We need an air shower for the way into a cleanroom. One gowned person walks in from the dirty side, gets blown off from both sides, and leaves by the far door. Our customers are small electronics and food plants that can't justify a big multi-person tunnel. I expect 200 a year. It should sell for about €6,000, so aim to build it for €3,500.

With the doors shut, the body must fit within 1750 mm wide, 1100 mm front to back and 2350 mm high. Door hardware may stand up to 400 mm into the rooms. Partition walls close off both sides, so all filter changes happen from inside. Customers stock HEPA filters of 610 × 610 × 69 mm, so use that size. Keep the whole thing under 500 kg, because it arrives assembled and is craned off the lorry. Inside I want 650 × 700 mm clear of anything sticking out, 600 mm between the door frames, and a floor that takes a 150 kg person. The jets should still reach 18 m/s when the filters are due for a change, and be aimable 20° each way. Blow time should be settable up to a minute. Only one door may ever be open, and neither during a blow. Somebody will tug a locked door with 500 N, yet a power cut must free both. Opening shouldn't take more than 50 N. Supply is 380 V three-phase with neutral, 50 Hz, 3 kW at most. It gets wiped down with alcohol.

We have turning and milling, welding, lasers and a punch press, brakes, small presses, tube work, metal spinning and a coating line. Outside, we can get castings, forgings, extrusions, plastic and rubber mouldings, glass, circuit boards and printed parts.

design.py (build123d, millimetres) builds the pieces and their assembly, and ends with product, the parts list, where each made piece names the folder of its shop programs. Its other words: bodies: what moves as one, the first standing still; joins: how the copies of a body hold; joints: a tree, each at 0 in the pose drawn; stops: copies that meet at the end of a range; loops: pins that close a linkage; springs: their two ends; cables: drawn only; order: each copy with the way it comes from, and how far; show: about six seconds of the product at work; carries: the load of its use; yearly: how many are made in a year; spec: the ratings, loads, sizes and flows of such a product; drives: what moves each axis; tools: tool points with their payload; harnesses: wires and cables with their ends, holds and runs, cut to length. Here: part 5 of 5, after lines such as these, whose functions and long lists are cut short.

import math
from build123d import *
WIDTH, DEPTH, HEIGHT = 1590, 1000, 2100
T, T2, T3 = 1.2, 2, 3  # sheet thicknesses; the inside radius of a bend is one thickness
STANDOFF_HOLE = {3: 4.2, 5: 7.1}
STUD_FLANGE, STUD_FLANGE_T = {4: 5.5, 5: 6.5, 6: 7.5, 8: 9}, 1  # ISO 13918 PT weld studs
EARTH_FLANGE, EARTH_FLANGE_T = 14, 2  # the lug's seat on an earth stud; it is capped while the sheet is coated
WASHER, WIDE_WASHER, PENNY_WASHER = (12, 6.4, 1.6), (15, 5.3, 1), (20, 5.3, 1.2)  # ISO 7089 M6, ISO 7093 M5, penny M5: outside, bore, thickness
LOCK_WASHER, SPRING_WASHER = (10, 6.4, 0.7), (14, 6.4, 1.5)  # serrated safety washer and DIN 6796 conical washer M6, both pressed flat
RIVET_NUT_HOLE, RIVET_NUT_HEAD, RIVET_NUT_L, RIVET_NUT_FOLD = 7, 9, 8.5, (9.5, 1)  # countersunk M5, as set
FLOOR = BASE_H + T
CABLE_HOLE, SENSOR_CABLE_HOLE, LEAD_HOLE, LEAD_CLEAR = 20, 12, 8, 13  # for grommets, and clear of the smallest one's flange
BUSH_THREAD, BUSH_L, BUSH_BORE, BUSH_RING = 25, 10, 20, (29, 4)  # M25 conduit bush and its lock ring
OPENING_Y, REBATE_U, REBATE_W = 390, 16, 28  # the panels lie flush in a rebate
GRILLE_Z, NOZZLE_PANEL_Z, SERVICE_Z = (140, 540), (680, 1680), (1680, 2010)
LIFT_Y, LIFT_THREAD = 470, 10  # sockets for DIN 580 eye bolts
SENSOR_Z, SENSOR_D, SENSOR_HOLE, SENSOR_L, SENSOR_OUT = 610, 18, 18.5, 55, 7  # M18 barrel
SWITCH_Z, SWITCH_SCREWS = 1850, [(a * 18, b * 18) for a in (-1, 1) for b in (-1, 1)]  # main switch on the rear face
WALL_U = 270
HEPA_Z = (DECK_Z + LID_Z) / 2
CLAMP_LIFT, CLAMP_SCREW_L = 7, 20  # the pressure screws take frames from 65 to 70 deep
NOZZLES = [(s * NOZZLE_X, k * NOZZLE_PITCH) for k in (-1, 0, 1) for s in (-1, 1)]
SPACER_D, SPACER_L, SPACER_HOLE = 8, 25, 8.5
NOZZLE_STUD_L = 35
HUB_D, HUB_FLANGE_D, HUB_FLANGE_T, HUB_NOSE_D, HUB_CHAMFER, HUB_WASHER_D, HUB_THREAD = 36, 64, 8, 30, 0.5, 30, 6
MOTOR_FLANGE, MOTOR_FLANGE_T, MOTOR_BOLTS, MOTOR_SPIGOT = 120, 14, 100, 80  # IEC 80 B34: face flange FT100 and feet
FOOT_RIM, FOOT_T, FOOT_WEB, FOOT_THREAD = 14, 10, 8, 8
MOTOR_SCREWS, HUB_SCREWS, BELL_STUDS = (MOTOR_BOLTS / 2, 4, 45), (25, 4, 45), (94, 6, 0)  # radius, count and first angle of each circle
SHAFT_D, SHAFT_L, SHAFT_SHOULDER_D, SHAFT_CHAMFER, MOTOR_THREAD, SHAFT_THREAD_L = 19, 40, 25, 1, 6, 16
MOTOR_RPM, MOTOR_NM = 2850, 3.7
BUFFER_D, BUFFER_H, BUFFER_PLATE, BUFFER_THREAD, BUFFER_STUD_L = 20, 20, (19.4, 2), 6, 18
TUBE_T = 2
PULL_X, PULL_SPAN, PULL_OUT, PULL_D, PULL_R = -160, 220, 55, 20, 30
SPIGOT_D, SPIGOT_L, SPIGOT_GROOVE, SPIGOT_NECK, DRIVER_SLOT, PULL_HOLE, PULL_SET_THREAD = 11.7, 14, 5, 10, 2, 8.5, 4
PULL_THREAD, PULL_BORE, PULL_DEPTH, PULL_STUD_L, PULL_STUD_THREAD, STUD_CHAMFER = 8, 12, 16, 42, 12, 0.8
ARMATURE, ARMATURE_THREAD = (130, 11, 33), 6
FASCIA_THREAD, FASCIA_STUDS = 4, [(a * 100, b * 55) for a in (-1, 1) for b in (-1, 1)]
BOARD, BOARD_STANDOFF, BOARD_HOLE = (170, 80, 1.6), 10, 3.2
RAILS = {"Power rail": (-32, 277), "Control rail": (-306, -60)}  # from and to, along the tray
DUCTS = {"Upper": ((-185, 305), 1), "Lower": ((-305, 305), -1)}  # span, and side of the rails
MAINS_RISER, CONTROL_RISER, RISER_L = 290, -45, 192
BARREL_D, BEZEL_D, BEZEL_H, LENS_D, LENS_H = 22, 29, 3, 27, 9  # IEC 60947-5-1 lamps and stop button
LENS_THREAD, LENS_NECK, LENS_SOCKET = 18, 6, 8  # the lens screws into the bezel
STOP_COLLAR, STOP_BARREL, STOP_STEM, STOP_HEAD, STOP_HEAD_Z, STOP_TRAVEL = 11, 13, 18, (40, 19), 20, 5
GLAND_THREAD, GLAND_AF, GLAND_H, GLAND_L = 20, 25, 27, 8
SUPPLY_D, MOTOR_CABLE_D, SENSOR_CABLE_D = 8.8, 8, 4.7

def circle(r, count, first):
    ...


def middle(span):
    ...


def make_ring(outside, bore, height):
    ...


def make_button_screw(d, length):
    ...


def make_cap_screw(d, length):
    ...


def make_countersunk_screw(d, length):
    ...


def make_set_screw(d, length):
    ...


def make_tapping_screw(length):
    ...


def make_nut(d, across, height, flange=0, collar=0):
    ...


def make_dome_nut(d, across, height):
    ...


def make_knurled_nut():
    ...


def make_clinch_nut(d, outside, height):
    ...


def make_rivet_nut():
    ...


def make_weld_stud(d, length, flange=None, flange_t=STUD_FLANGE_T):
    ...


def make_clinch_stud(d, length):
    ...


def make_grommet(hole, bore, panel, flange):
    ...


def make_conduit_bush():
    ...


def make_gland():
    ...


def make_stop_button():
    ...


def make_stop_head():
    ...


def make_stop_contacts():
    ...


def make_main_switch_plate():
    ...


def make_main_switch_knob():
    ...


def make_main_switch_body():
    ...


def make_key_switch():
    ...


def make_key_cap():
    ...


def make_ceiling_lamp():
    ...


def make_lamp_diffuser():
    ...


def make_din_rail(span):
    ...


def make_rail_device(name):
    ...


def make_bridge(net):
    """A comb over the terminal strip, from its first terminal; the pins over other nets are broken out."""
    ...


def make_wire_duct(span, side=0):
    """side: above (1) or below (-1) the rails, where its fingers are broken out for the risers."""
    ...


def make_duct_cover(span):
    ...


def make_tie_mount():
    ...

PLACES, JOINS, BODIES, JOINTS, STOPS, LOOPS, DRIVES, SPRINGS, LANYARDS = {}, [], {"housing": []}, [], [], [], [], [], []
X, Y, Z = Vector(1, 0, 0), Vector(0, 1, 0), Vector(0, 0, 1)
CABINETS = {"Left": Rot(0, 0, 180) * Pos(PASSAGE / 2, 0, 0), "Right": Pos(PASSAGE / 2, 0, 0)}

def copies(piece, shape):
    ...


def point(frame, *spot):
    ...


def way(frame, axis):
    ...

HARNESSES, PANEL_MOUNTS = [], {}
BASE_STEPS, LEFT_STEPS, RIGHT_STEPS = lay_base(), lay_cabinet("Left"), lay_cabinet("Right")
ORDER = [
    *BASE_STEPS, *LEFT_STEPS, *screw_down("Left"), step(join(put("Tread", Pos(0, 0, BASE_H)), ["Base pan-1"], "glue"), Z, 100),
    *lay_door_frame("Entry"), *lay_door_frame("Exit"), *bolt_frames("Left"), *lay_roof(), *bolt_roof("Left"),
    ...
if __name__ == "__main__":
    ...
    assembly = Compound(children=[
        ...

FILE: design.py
        *copies("Ring nut M22", make_ring(BEZEL_D, BARREL_D, 5)),  # Ring nut M22
        *copies("Stop button", make_stop_button()),  # Stop button
        *copies("Stop head", make_stop_head()),  # Stop head
        *copies("Stop contacts", make_stop_contacts()),  # Stop contacts
        *copies("Key switch", make_key_switch()),  # Key switch
        *copies("Key cap", make_key_cap()),  # Key cap
        *copies("Ceiling lamp", make_ceiling_lamp()),  # Ceiling lamp
        *copies("Lamp diffuser", make_lamp_diffuser()),  # Lamp diffuser
        *copies("Power rail", make_din_rail(RAILS["Power rail"])),  # Power rail
        *copies("Control rail", make_din_rail(RAILS["Control rail"])),  # Control rail
        *copies("Upper duct", make_wire_duct(*DUCTS["Upper"])),  # Upper duct
        *copies("Lower duct", make_wire_duct(*DUCTS["Lower"])),  # Lower duct
        *copies("Riser duct", make_wire_duct((0, RISER_L))),  # Riser duct
        *copies("Upper duct cover", make_duct_cover(DUCTS["Upper"][0])),  # Upper duct cover
        *copies("Lower duct cover", make_duct_cover(DUCTS["Lower"][0])),  # Lower duct cover
        *copies("Riser duct cover", make_duct_cover((0, RISER_L))),  # Riser duct cover
        *copies("Plus bridge", make_bridge("+24V")),  # Plus bridge
        *copies("Minus bridge", make_bridge("0V")),  # Minus bridge
        *copies("Tie mount", make_tie_mount()),  # Tie mount
        *copies("Main switch plate", make_main_switch_plate()),  # Main switch plate
        *copies("Main switch knob", make_main_switch_knob()),  # Main switch knob
        *copies("Main switch body", make_main_switch_body()),  # Main switch body
        *copies("Motor breaker", make_rail_device("Motor breaker")),  # Motor breaker
        *copies("Control breaker", make_rail_device("Control breaker")),  # Control breaker
        *copies("Contactor", make_rail_device("Contactor")),  # Contactor
        *copies("Overload relay", make_rail_device("Overload relay")),  # Overload relay
        *copies("Power supply", make_rail_device("Power supply")),  # Power supply
        *copies("PLC", make_rail_device("PLC")),  # PLC
        *copies("Terminal", make_rail_device("Terminal")),  # Terminal
        *copies("Earth terminal", make_rail_device("Earth terminal")),  # Earth terminal
        *copies("End clamp", make_rail_device("End clamp")),  # End clamp
        *copies("Cable gland", make_gland()),  # Cable gland
        *copies("Gland locknut", make_nut(GLAND_THREAD, 26, 6)),  # Gland locknut
        *copies("Deck grommet", make_grommet(CABLE_HOLE, MOTOR_CABLE_D, T2, 2)),  # Deck grommet
        *copies("Sensor grommet", make_grommet(SENSOR_CABLE_HOLE, SENSOR_CABLE_D, T2, 1.5)),  # Sensor grommet
        *copies("Blind grommet", make_grommet(SENSOR_CABLE_HOLE, 0, T2, 1.5)),  # Blind grommet
        *copies("Conduit bush", make_conduit_bush()),  # Conduit bush
        *copies("Conduit lock ring", make_ring(BUSH_RING[0], BUSH_THREAD, BUSH_RING[1])),  # Conduit lock ring
        *copies("Lead grommet", make_grommet(LEAD_HOLE, 5, T, 1.5)),  # Lead grommet
        *copies("Channel stud", make_weld_stud(4, 12)),  # Channel stud
        *copies("Bell stud", make_weld_stud(5, 10)),  # Bell stud
        *copies("Nozzle stud", make_weld_stud(5, NOZZLE_STUD_L)),  # Nozzle stud
        *copies("Weld stud M6", make_weld_stud(6, 16)),  # Weld stud M6
        *copies("Earth stud", make_weld_stud(6, 16, EARTH_FLANGE, EARTH_FLANGE_T)),  # Earth stud
        *copies("Lifting nut", make_nut(LIFT_THREAD, 17, 8)),  # Lifting nut
        *copies("Bell nut", make_nut(5, 8, 5, flange=11.8)),  # Bell nut

        *copies("Flange nut M6", make_nut(6, 10, 6, flange=14.2)),  # Flange nut M6
        *copies("Flange nut M8", make_nut(8, 13, 8, flange=17.9)),  # Flange nut M8
        *copies("Washer M6", make_ring(*WASHER)),  # Washer M6
        *copies("Wide washer M5", make_ring(*WIDE_WASHER)),  # Wide washer M5
        *copies("Penny washer M5", make_ring(*PENNY_WASHER)),  # Penny washer M5
        *copies("Safety washer M6", make_ring(*LOCK_WASHER)),  # Safety washer M6
        *copies("Spring washer M6", make_ring(*SPRING_WASHER)),  # Spring washer M6
        *copies("Armature nut", make_dome_nut(ARMATURE_THREAD, 10, 12)),  # Armature nut
        *copies("Lock nut M5", make_nut(5, 8, 4.7, collar=1.5)),  # Lock nut M5
        *copies("Nozzle spacer", make_ring(SPACER_D, 5.2, SPACER_L)),  # Nozzle spacer
        *copies("Nut M4", make_nut(4, 7, 3.2)),  # Nut M4
        *copies("Nut M6", make_nut(6, 10, 5.2)),  # Nut M6
        *copies("Knurled nut", make_knurled_nut()),  # Knurled nut
        *copies("Clinch nut M5", make_clinch_nut(5, 8.7, 2)),  # Clinch nut M5
        *copies("Clinch nut M6", make_clinch_nut(6, 11, 4)),  # Clinch nut M6
        *copies("Rivet nut", make_rivet_nut()),  # Rivet nut
        *copies("Panel standoff", make_ring(STANDOFF_HOLE[5], 5, REBATE_U)),  # Panel standoff
        *copies("Board standoff", make_ring(STANDOFF_HOLE[3], 3, BOARD_STANDOFF)),  # Board standoff
        *copies("Fascia stud", make_clinch_stud(FASCIA_THREAD, 10)),  # Fascia stud
        *copies("Board screw", make_button_screw(3, 6)),  # Board screw
        *copies("Switch screw", make_button_screw(4, 12)),  # Switch screw
        *copies("Bead screw", make_button_screw(3, 16)),  # Bead screw
        *copies("Button screw M5", make_button_screw(5, 10)),  # Button screw M5
        *copies("Bracket screw", make_button_screw(5, 16)),  # Bracket screw
        *copies("Closer screw", make_button_screw(5, 25)),  # Closer screw
        *copies("Hub screw", make_button_screw(HUB_THREAD, 10)),  # Hub screw
        *copies("Motor screw", make_button_screw(MOTOR_THREAD, 16)),  # Motor screw
        *copies("Frame screw", make_cap_screw(5, 16)),  # Frame screw
        *copies("Magnet screw", make_cap_screw(5, 35)),  # Magnet screw
        *copies("Roof screw", make_cap_screw(6, 12)),  # Roof screw
        *copies("Shaft screw", make_cap_screw(MOTOR_THREAD, 16)),  # Shaft screw
        *copies("Pressure screw", make_cap_screw(6, CLAMP_SCREW_L)),  # Pressure screw
        *copies("Foot screw", make_cap_screw(FOOT_THREAD, 25)),  # Foot screw
        *copies("Hinge screw", make_countersunk_screw(5, 16)),  # Hinge screw
        *copies("Armature screw", make_countersunk_screw(ARMATURE_THREAD, 25)),  # Armature screw
        *copies("Pull set screw", make_set_screw(PULL_SET_THREAD, 5)),  # Pull set screw
        *copies("Lifting plug", make_set_screw(LIFT_THREAD, 16)),  # Lifting plug
        *copies("Tapping screw", make_tapping_screw(9.5)),  # Tapping screw
        *copies("Floor screw", make_tapping_screw(13)),  # Floor screw
    ])


# ================================================================ The product

PITCH = {3: 0.5, 4: 0.7, 5: 0.8, 6: 1, 8: 1.25, 10: 1.5, 18: 1, 20: 1.5, 22: 1.5, 25: 1.5}
PAINTED, SCROLL, PLATED = ("steel DC01", "#dcdde2 paint"), ("steel DC01", "grey paint"), ("steel DC01", "zinc steel")
GALVANISED = ("galvanised steel DX51D", "zinc steel")
STAINLESS = ("stainless steel 304", "stainless steel")
DOOR_STEEL, MIRROR = ("stainless steel 304", "#4a504f stainless steel"), ("stainless steel 304", "#68726f stainless steel")
AIR_BAR = 0.006  # behind a loaded filter
MOTOR = "IEC induction motor 80 B34, 1.1 kW, 2850 rpm, 230/400 V, in star, with 4G1.5 lead"
CONNECTOR = "flexible duct connector 90 x 120: coated fabric band with two worm-drive hose clips"
BUFFER = "rubber buffer mount 20 x 20 M6, two studs 18 mm"
HEPA = "HEPA filter H14, 610 x 610 x 69, mini-pleat, with gasket"
PRE = "washable pre-filter G3, 700 x 290 x 20"
HINGE = "lift-off flag hinge 100 x 60 x 4, stainless, screwed, 45 kg a pair, "
CLOSER = "hydraulic overhead door closer EN 2, regular arm, with backcheck"
SIGNAL = "signal lamp 22 mm, LED, 24 V AC/DC, screw terminals, "
STOP = "emergency stop button 22 mm, 40 mm head, twist release, 2 NC"
ISOLATOR = "rotary main switch 0-1, 4-pole 20 A 400 V, panel mounted, padlockable at 0, plate 64 x 64"
KEY = "tactile switch 12 x 12 x 12 with round cap, through-hole, 2.6 N"
LIGHT = "recessed LED panel lamp 170 x 170 with push-in terminals, 24 V 12 W"
DUCT, DUCT_COVER = "slotted wiring duct 25 x 60 x ", "clip-on cover for wiring duct 25 x "
BRIDGE = "insulated plug-in bridge for rail terminals, pitch 5.2, 24 A, "
SILICONE = "neutral-cure silicone sealant, "
GLAND = "cable gland M20 x 1.5, cable 7 to 13 mm, nylon, IP68"


def made(kind, *names):
    return {name: {"folder": name.lower().replace(" ", "_"), "material": kind[0], "finish": kind[1]} for name in names}


def thread(d, start, end, male=False, at=(0, 0)):
    return {"male": male, "d": d, "pitch": PITCH[d], "from": [*at, start], "to": [*at, end]}


def unit(name, material, finish, grams, *threads):
    return {"bought": name, "material": material, "finish": finish, "grams": grams, **({"threads": threads} if threads else {})}


def device(name, grams, finish="light grey plastic"):
    return unit(name, "PA6-GF30 V0", finish, grams)


def grommet(size, grams):
    return {**unit("rubber grommet for " + size, "rubber", "black rubber", grams), "flexible": True}  # its flange is folded to pass the hole


def weld_stud(d, length, grams, material="mild steel S235", finish="copper plated steel"):
    return unit(f"weld stud M{d} x {length}, ISO 13918 PT", material, finish, grams, thread(d, STUD_FLANGE_T, length, male=True))


LAMP_THREADS = thread(BARREL_D, 0, -27, male=True), thread(LENS_THREAD, BEZEL_H, BEZEL_H - LENS_SOCKET)
NECK_THREAD = thread(LENS_THREAD, BEZEL_H, BEZEL_H - LENS_NECK, male=True)
PIECES = {
    **made(PAINTED, "Base pan", "Base stiffener", "Roof pan", "Roof lid", "Panel rib", "Left front shell", "Left rear shell", "Right front shell", "Right rear shell", "Cabinet floor",
           "Left cabinet top", "Right cabinet top", "Kick rail", "Left middle rail", "Right middle rail", "Cross rail", "Head rail", "Lid ledge", "Blower stool",
           "Nozzle panel", "Return grille", "Filter stop", "Left service panel", "Right service panel", "Panel keeper"),
    # The powder gun can't reach into the hollows round the plenum, so their walls are galvanised sheet
    **made((GALVANISED[0], PAINTED[1]), "Blower deck", "Deck stop", "Plenum cheek", "Plenum lid", "Filter wall", "Plenum flare", "Skin backing"),
    **made(("mild steel S235", PAINTED[1]), "Lifting bracket", "Deck pipe"),
    **made(("mild steel S235", SCROLL[1]), "Outlet spigot"),
    **made(GALVANISED, "Filter clamp", "Prefilter channel", "Power tray"),
    **made(MIRROR, "Nozzle dish", "Nozzle ball", "Outer pull", "Inner pull"),
    **made(STAINLESS, "Tread", "Pull stud", "Nozzle retainer", "Nozzle spring", "Outer upright bead", "Outer cross bead", "Inner upright bead", "Inner cross bead"),
    **made(DOOR_STEEL, "Latch jamb", "Entry hinge jamb", "Exit hinge jamb", "Entry header", "Exit header", "Side stop", "Head stop", "Entry latch stile",
           "Exit latch stile", "Entry hinge stile", "Exit hinge stile", "Entry top rail", "Exit top rail", "Lock rail", "Bottom rail", "Lock plate", "Armature bracket"),
    **made(SCROLL, "Scroll wrap", "Motor plate", "Foot plate", "Inlet plate", "Outlet flange", "Inlet bell"),
    **made(PLATED, "Wheel disc", "Wheel ring", "Wheel blade", "Hub washer", "Inlet guard"),
    **made(("mild steel S235", "zinc steel"), "Wheel hub"),
    **made(("HDPE", "white plastic"), "Nozzle liner"),
    **made(("foam", "black rubber"), "Nozzle gasket"),
    **made(("aluminium 5052-H32", "#7f939c paint"), "Nameplate"),
    **made(("aluminium 5052-H32", "#5d6f74 paint"), "Fascia"),
    **made(("PC", "#34454f plastic"), "Overlay"),
    **made(("acrylic", "#30393a clear"), "Display window"),
    **made(("FR4", "green plastic"), "Operator board"),
    "Motor housing": unit(MOTOR, "aluminium", "grey paint", 8360, *[thread(MOTOR_THREAD, 0, -MOTOR_FLANGE_T, at=spot) for spot in circle(*MOTOR_SCREWS)]),
    "Motor cowl": unit(MOTOR, "mild steel", "black paint", 285),
    "Motor shaft": unit(MOTOR, "steel C45", "steel", 855, thread(MOTOR_THREAD, SHAFT_L, SHAFT_L - SHAFT_THREAD_L)),
    "Buffer lower plate": unit(BUFFER, "zinc steel", "zinc steel", 8.6, thread(BUFFER_THREAD, 0, -BUFFER_STUD_L, male=True)),
    "Buffer rubber": unit(BUFFER, "rubber, 55 shore a", "black rubber", 5.6),
    "Buffer upper plate": unit(BUFFER, "zinc steel", "zinc steel", 8.6, thread(BUFFER_THREAD, BUFFER_H, BUFFER_H + BUFFER_STUD_L, male=True)),
    "Duct sleeve": {**unit(CONNECTOR, "fabric", "black rubber", 35), "flexible": True},
    "Sleeve clip": {**unit(CONNECTOR, *STAINLESS, 26), "flexible": True},
    "HEPA frame": unit(HEPA, "aluminium", "aluminium", 2400),
    "HEPA media": unit(HEPA, "glass fibre paper", "white plastic", 1900),
    "HEPA gasket": unit(HEPA, "foam", "black rubber", 40),
    "Prefilter frame": unit(PRE, "aluminium", "aluminium", 420),
    "Prefilter media": unit(PRE, "polyester fleece", "#6b7472 plastic", 130),
    "Nozzle panel tape": unit("closed-cell foam tape 10 x 4, self-adhesive, 3.6 m", "foam", "grey rubber", 20),
    "Grille tape": unit("closed-cell foam tape 10 x 4, self-adhesive, 2.4 m", "foam", "grey rubber", 14),
    "Service panel tape": unit("closed-cell foam tape 10 x 4, self-adhesive, 2.2 m", "foam", "grey rubber", 13),
    "Lid tape": unit("closed-cell foam tape 20 x 3, self-adhesive, 3.5 m", "foam", "#dcdde2 rubber", 29),
    "Wall sealant": unit(SILICONE + "5 mm fillet, 0.9 m", "silicone", "#dcdde2 rubber", 12),
    "Jamb sealant": unit(SILICONE + "5 mm fillet, 2 m", "silicone", "#dcdde2 rubber", 26),
    "Plenum sealant": unit(SILICONE + "8 mm fillet, 0.6 m", "silicone", "#dcdde2 rubber", 21),
    "Header sealant": unit(SILICONE + "5 mm fillet, 0.8 m", "silicone", "#dcdde2 rubber", 10),
    "Foot sealant": unit(SILICONE + "2 mm bed", "silicone", "#4a504f rubber", 3),
    "Pane": unit("toughened glass pane 618 x 874 x 5", "glass", "#6f9c8a clear", 6750),
    "Glazing channel": unit("EPDM glazing channel 10 x 10 for 5 mm glass, 3 m", "rubber EPDM", "black rubber", 250),
    "Door seal": unit("EPDM lip seal 10 x 7 for gaps of 3 to 6, self-adhesive, 4.6 m", "rubber EPDM", "black rubber", 105),
    "Door sweep": unit("EPDM sweep strip 16 x 5.5, lip 0.8, self-adhesive, 718 mm", "rubber EPDM", "black rubber", 24),
    "Entry hinge frame leaf": unit(HINGE + "right", *MIRROR, 88),
    "Entry hinge door leaf": unit(HINGE + "right", *MIRROR, 70),
    "Entry hinge ring": unit(HINGE + "right", "brass", "brass", 1),
    "Exit hinge frame leaf": unit(HINGE + "left", *MIRROR, 88),
    "Exit hinge door leaf": unit(HINGE + "left", *MIRROR, 70),
    "Exit hinge ring": unit(HINGE + "left", "brass", "brass", 1),
    "Closer body": unit(CLOSER, "aluminium", "#8795a0 paint", 1050),
    "Closer pinion": unit(CLOSER, "steel C45", "chrome", 130),
    "Closer arm": unit(CLOSER, "mild steel", "#59636a paint", 300),
    "Closer forearm": unit(CLOSER, "mild steel", "#59636a paint", 250),
    "Closer shoe": unit(CLOSER, "mild steel", "#8795a0 paint", 55),
    "Door bumper": unit("self-adhesive door bumper 20 x 10, domed, polyurethane", "rubber PU", "#8795a0 rubber", 2.5),
    "Lock magnet": unit("electromagnetic door lock 1800 N, 24 V 4 W, fail-safe, with screw terminals, 170 x 41 x 25", "aluminium and steel", "aluminium", 850),
    "Armature": unit("armature plate 130 x 33 x 11 with two guide pins", "mild steel", "zinc steel", 365),
    "Armature cushion": unit("rubber washer 6.6 x 22 x 3", "rubber", "black rubber", 1.3),
    "Reed switch": unit("recessed reed door contact 10 x 20 with screw terminals, 24 V 0.3 A", "ABS", "white plastic", 4),
    "Reed magnet": unit("recessed door contact magnet 10 x 16", "ABS", "white plastic", 5),
    "Photo sensor": unit("photoelectric sensor M18 x 55, diffuse, 600 mm, PNP 24 V", "brass, nickel-plated", "nickel", 55, thread(SENSOR_D, SENSOR_OUT, -35, male=True)),
    "Sensor nut": unit("panel nut M18 x 1", "brass, nickel-plated", "nickel", 8, thread(SENSOR_D, 0, 4)),
    "Red signal lamp": unit(SIGNAL + "red", "PA6", "black plastic", 14, *LAMP_THREADS),
    "Red lens": unit(SIGNAL + "red", "PC", "#7a1c2c plastic", 5, NECK_THREAD),
    "Green signal lamp": unit(SIGNAL + "green", "PA6", "black plastic", 14, *LAMP_THREADS),
    "Green lens": unit(SIGNAL + "green", "PC", "#1c6a54 plastic", 5, NECK_THREAD),
    "Ring nut M22": unit("fixing ring M22 x 1.5", "PA6", "black plastic", 2, thread(BARREL_D, 0, 5)),
    "Stop button": unit(STOP, "PA6", "yellow plastic", 14, thread(BARREL_D, -0.5, -STOP_BARREL, male=True)),
    "Stop head": unit(STOP, "PA6", "red plastic", 14),
    "Stop contacts": unit(STOP, "PA6", "grey plastic", 28),
    "Key switch": unit(KEY, "PA6", "black plastic", 0.9),
    "Key cap": unit(KEY, "POM", "#7d93a6 plastic", 0.9),
    "Ceiling lamp": unit(LIGHT, "aluminium", "white paint", 260),
    "Lamp diffuser": unit(LIGHT, "PC", "white plastic", 55),
    "Power rail": unit("top-hat rail 35 x 7.5 x 309, EN 60715", "zinc steel", "zinc steel", 106),
    "Control rail": unit("top-hat rail 35 x 7.5 x 246, EN 60715", "zinc steel", "zinc steel", 85),
    "Upper duct": unit(DUCT + "490", "PVC", "grey plastic", 100),
    "Lower duct": unit(DUCT + "610", "PVC", "grey plastic", 125),
    "Riser duct": unit(DUCT + "192", "PVC", "grey plastic", 40),
    "Upper duct cover": unit(DUCT_COVER + "490", "PVC", "grey plastic", 32),
    "Lower duct cover": unit(DUCT_COVER + "610", "PVC", "grey plastic", 39),
    "Riser duct cover": unit(DUCT_COVER + "192", "PVC", "grey plastic", 12),
    "Plus bridge": unit(BRIDGE + "red", "copper", "red plastic", 8),
    "Minus bridge": unit(BRIDGE + "blue", "copper", "blue plastic", 10),
    "Tie mount": unit("self-adhesive cable tie mount 20 x 20, nylon", "PA6", "white plastic", 1),
    "Main switch plate": unit(ISOLATOR, "ABS", "yellow plastic", 18),
    "Main switch knob": unit(ISOLATOR, "PA6", "red plastic", 12),
    "Main switch body": unit(ISOLATOR, "PA6", "black plastic", 90, *[thread(4, 0, 12, at=spot) for spot in SWITCH_SCREWS]),
    "Motor breaker": device("circuit breaker 3-pole D10 400 V", 204),
    "Control breaker": device("circuit breaker 2-pole C2 400 V", 136),
    "Contactor": device("contactor 3-pole 9 A, coil 24 V DC with suppressor, 1 NO", 130, "#3c4044 plastic"),
    "Overload relay": device("thermal overload relay 2.5 to 4 A, 400 V, on rail base", 165, "#3c4044 plastic"),
    "Power supply": device("rail power supply 230 V to 24 V 2.5 A 60 W, current limited", 330, "#41566e plastic"),
    "PLC": device("compact PLC for a 35 mm rail, 14 inputs, 10 relay outputs, RS-485, 24 V 12 W", 415, "#565d66 plastic"),
    "Terminal": device("rail terminal 2.5 mm2 24 A", 7.3),
    "Earth terminal": device("rail earth terminal 2.5 mm2", 10, "#8fb022 plastic"),
    "End clamp": device("rail end clamp 8 mm", 9),
    "Cable gland": unit(GLAND, "PA6", "light grey plastic", 13, thread(GLAND_THREAD, 0, -GLAND_L, male=True)),
    "Gland locknut": unit("gland locknut M20 x 1.5", "PA6", "light grey plastic", 2, thread(GLAND_THREAD, 0, 6)),
    "Deck grommet": grommet("a 20 mm hole, sealing on an 8 mm cable, 2 mm panel", 2.7),
    "Sensor grommet": grommet("a 12 mm hole, sealing on a 4.7 mm cable, 2 mm panel", 0.9),
    "Blind grommet": grommet("a 12 mm hole, blind, 2 mm panel", 1),
    "Conduit bush": unit("male conduit bush M25 x 1.5, nylon", "PA6", "black plastic", 4, thread(BUSH_THREAD, 0, -BUSH_L, male=True)),
    "Conduit lock ring": unit("conduit lock ring M25 x 1.5, nylon", "PA6", "black plastic", 1, thread(BUSH_THREAD, 0, BUSH_RING[1])),
    "Lead grommet": grommet("an 8 mm hole, 8 x 5, 1.2 mm panel", 0.4),
    "Channel stud": weld_stud(4, 12, 1),
    "Bell stud": weld_stud(5, 10, 1.4),
    "Nozzle stud": weld_stud(5, NOZZLE_STUD_L, 4.5, "stainless steel 304", "stainless steel"),
    "Weld stud M6": weld_stud(6, 16, 3),
    "Earth stud": unit("earthing weld stud M6 x 16 with contact flange 14 x 2", "mild steel S235", "copper plated steel", 5, thread(6, EARTH_FLANGE_T, 16, male=True)),
    "Lifting nut": unit("weld nut DIN 929 M10", "mild steel S235", "steel", 9, thread(LIFT_THREAD, 0, 8)),
    "Bell nut": unit("serrated flange nut M5, class 8, zinc plated, DIN 6923", "steel, class 8", "zinc steel", 2, thread(5, 0, 5)),
    "Flange nut M6": unit("serrated flange nut M6, class 8, zinc plated, DIN 6923", "steel, class 8", "zinc steel", 3.8, thread(6, 0, 6)),
    "Flange nut M8": unit("serrated flange nut M8, class 8, zinc plated, DIN 6923", "steel, class 8", "zinc steel", 7.2, thread(8, 0, 8)),
    "Washer M6": {"bought": "ISO7089 M6", "finish": "zinc steel"},
    "Wide washer M5": unit("large or penny washer ISO7093 M5, 15 x 1, zinc steel", "zinc steel", "zinc steel", 1.2),
    "Penny washer M5": unit("large or penny washer M5, 20 x 1.2, zinc steel", "zinc steel", "zinc steel", 2.75),
    "Safety washer M6": unit("serrated safety lock washer M6, 6.4 x 10 x 0.7", "spring steel", "zinc steel", 0.3),
    "Spring washer M6": unit("conical spring washer DIN 6796 M6, 6.4 x 14 x 1.5", "spring steel", "zinc steel", 1.4),
    "Armature nut": {"bought": "DIN1587 M6", "finish": "stainless steel"},
    "Lock nut M5": {"bought": "ISO7040 M5", "finish": "stainless steel"},
    "Nozzle spacer": unit("aluminium round spacer M5 x 25, plain, outside 8", "aluminium", "aluminium", 2),
    "Nut M4": {"bought": "ISO4032 M4", "finish": "stainless steel"},
    "Nut M6": {"bought": "ISO4032 M6", "finish": "zinc steel"},
    "Knurled nut": {"bought": "DIN466 M4", "finish": "stainless steel"},
    "Clinch nut M5": {"bought": "CLINCH M5"},
    "Clinch nut M6": {"bought": "CLINCH M6"},
    "Rivet nut": {**unit("blind rivet nut M5, countersunk head, sheet 1.5-3.5, stainless", *STAINLESS, 1.6, thread(5, -TUBE_T - RIVET_NUT_FOLD[1], -RIVET_NUT_L)), "set": True},
    "Panel standoff": {"bought": "STANDOFF M5x16"},
    "Board standoff": {"bought": "STANDOFF M3x10"},
    "Fascia stud": {"bought": "STUD M4x10"},
    "Board screw": {"bought": "ISO7380 M3x6", "finish": "stainless steel"},
    "Switch screw": {"bought": "ISO7380 M4x12", "finish": "stainless steel"},
    "Bead screw": {"bought": "ISO7380 M3x16", "finish": "stainless steel"},
    "Button screw M5": {"bought": "ISO7380 M5x10", "finish": "stainless steel"},
    "Bracket screw": {"bought": "ISO7380 M5x16", "finish": "stainless steel"},
    "Closer screw": {"bought": "ISO7380 M5x25", "finish": "stainless steel"},
    "Hub screw": {"bought": "ISO7380 M6x10", "finish": "stainless steel"},
    "Motor screw": {"bought": "ISO7380 M6x16", "finish": "stainless steel"},
    "Frame screw": {"bought": "ISO4762 M5x16", "finish": "stainless steel"},
    "Magnet screw": {"bought": "ISO4762 M5x35", "finish": "stainless steel"},
    "Roof screw": {"bought": "ISO4762 M6x12", "finish": "stainless steel"},
    "Shaft screw": {"bought": "ISO4762 M6x16", "finish": "stainless steel"},
    "Pressure screw": {"bought": "ISO4762 M6x20", "finish": "stainless steel"},
    "Foot screw": {"bought": "ISO4762 M8x25", "finish": "stainless steel"},
    "Hinge screw": {"bought": "ISO10642 M5x16", "finish": "stainless steel"},
    "Armature screw": {"bought": "ISO10642 M6x25", "finish": "stainless steel"},
    "Pull set screw": {"bought": "ISO4026 M4x5", "finish": "stainless steel"},
    "Lifting plug": {"bought": "ISO4026 M10x16", "finish": "stainless steel"},
    "Tapping screw": {"bought": "TAPPING 4.2x9.5"},
    "Floor screw": {"bought": "TAPPING 4.2x13"},
}
PIECES["Pull stud"]["threads"] = [thread(PULL_THREAD, PULL_STUD_THREAD - PULL_STUD_L, -PULL_STUD_L, male=True)]
PIECES["Outer pull"]["threads"] = [{"male": False, "d": PULL_THREAD, "pitch": PITCH[PULL_THREAD], "from": [s * PULL_SPAN / 2, 0, 0], "to": [s * PULL_SPAN / 2, -PULL_DEPTH, 0]} for s in (-1, 1)]

# Supplies and loads
#   380 V 3N~ 50 Hz, 5.6 A: 5G1.5 cable, gland in the left top -> lockable main switch on the rear face; PE -> earth terminals of both rails -> motors, supply, and the earth studs of
#     both cabinets, the roof and the left service panel; base, door frames and the other panels hold no mains part, and have no earth lead
#   Blower motors, 2 x 1.1 kW, 2.6 A: D10 breaker Q1 -> contactor K1 -> overload relays F1, F2 -> 4G1.5 down the shaft beside the plenum, through the deck's grommet;
#     the right one crosses the roof box
#   24 V DC, 2.5 A: C2 breaker Q2 -> rail supply G1, its minus earthed -> PLC and bridged terminals; about 1.7 A with everything on
#   PLC inputs: two reed switches, stop button, the contactor's own contact; the operator board hangs on its RS-485 port
#   PLC outputs: contactor coil (through both overload contacts), two lock magnets of 4 W, red and green lamps at both ends, ceiling lamp of 12 W
#   The stop button breaks the common feed of the contactor's and the magnets' outputs: the blowers stop and both doors are free
product = {
    "name": "Cleanroom air shower, one person, double-side blow",
    "yearly": 200,
    "pieces": PIECES,
    "bodies": BODIES,
    "joins": JOINS,  # press, on nuts, studs and standoffs in sheet: self-clinching, the sheet flows into their undercut
    "joints": JOINTS,
    "stops": STOPS,
    "loops": LOOPS,
    "drives": DRIVES,
    "springs": SPRINGS,
    "tools": [{"on": "Tread-1", "at": [0, 0, FLOOR], "payload_kg": 150}],
    "carries": [{"on": ["Tread-1"], "newtons": 1500}],
    "order": ORDER,  # each weldment is coated before anything is screwed or stuck to it; the four floor anchors are set on site, and left out
    "cables": LANYARDS,
    "harnesses": HARNESSES,
    "show": [
        {"move": {"main switch": 90}, "seconds": 0.3},
        {"move": {"entry door": 90}, "seconds": 1},
        {"light": True, "seconds": 0.3},
        {"move": {f"nozzle {k + 1}.tilt": 20 for k in range(2 * len(NOZZLES))}, "seconds": 0.7},
        {"move": {"entry door": 0}, "seconds": 1},
        {"move": {"left blower": 1800, "right blower": 1800}, "seconds": 2, "steady": True},
        {"move": {"exit door": 90}, "seconds": 1},
        {"move": {"exit door": 0}, "seconds": 1}],
    "spec": {
        "grams": 420000,
        "volts": 380, "watts": 2300, "rpm": MOTOR_RPM, "range_c": [-5, 45], "bar": AIR_BAR,
        "size": [WIDTH, None, HEIGHT],  # of the housing: gland and lid screws stand above it, pulls and closer arms before its ends
        # Nothing is wet in use: these are the main pieces that the filtered air touches, and that are wiped down
        "wetted": [f"{piece}-{k + 1}" for piece in ("Nozzle ball", "Nozzle retainer", "Nozzle panel", "Plenum flare", "Plenum cheek") for k in range(len(PLACES[piece]))]
                  + [rib for rib, sheet, kind in JOINS if sheet.startswith("Nozzle panel") and kind == "weld"],
        "meets": ["filtered air", "isopropyl alcohol"],
        "mates": [*[[f"Filter wall-{k + 1}", "HEPA seat 610", point(cab, WALL_U, 0, HEPA_Z), way(cab, -X)] for k, cab in enumerate(CABINETS.values())],
                  *[[f"Motor plate-{k}", f"PCD {MOTOR_BOLTS}"] for k in (1, 2)], *[[f"Lifting nut-{k}", f"M{LIFT_THREAD}"] for k in (1, 2, 3, 4)]],
        "flows": [{"of": "air", "bar": AIR_BAR, "in": point(cab, T / 2, 0, middle(GRILLE_Z)), "out": point(cab, 0, NOZZLES[0][0], HEPA_Z)} for cab in CABINETS.values()],
    },
}
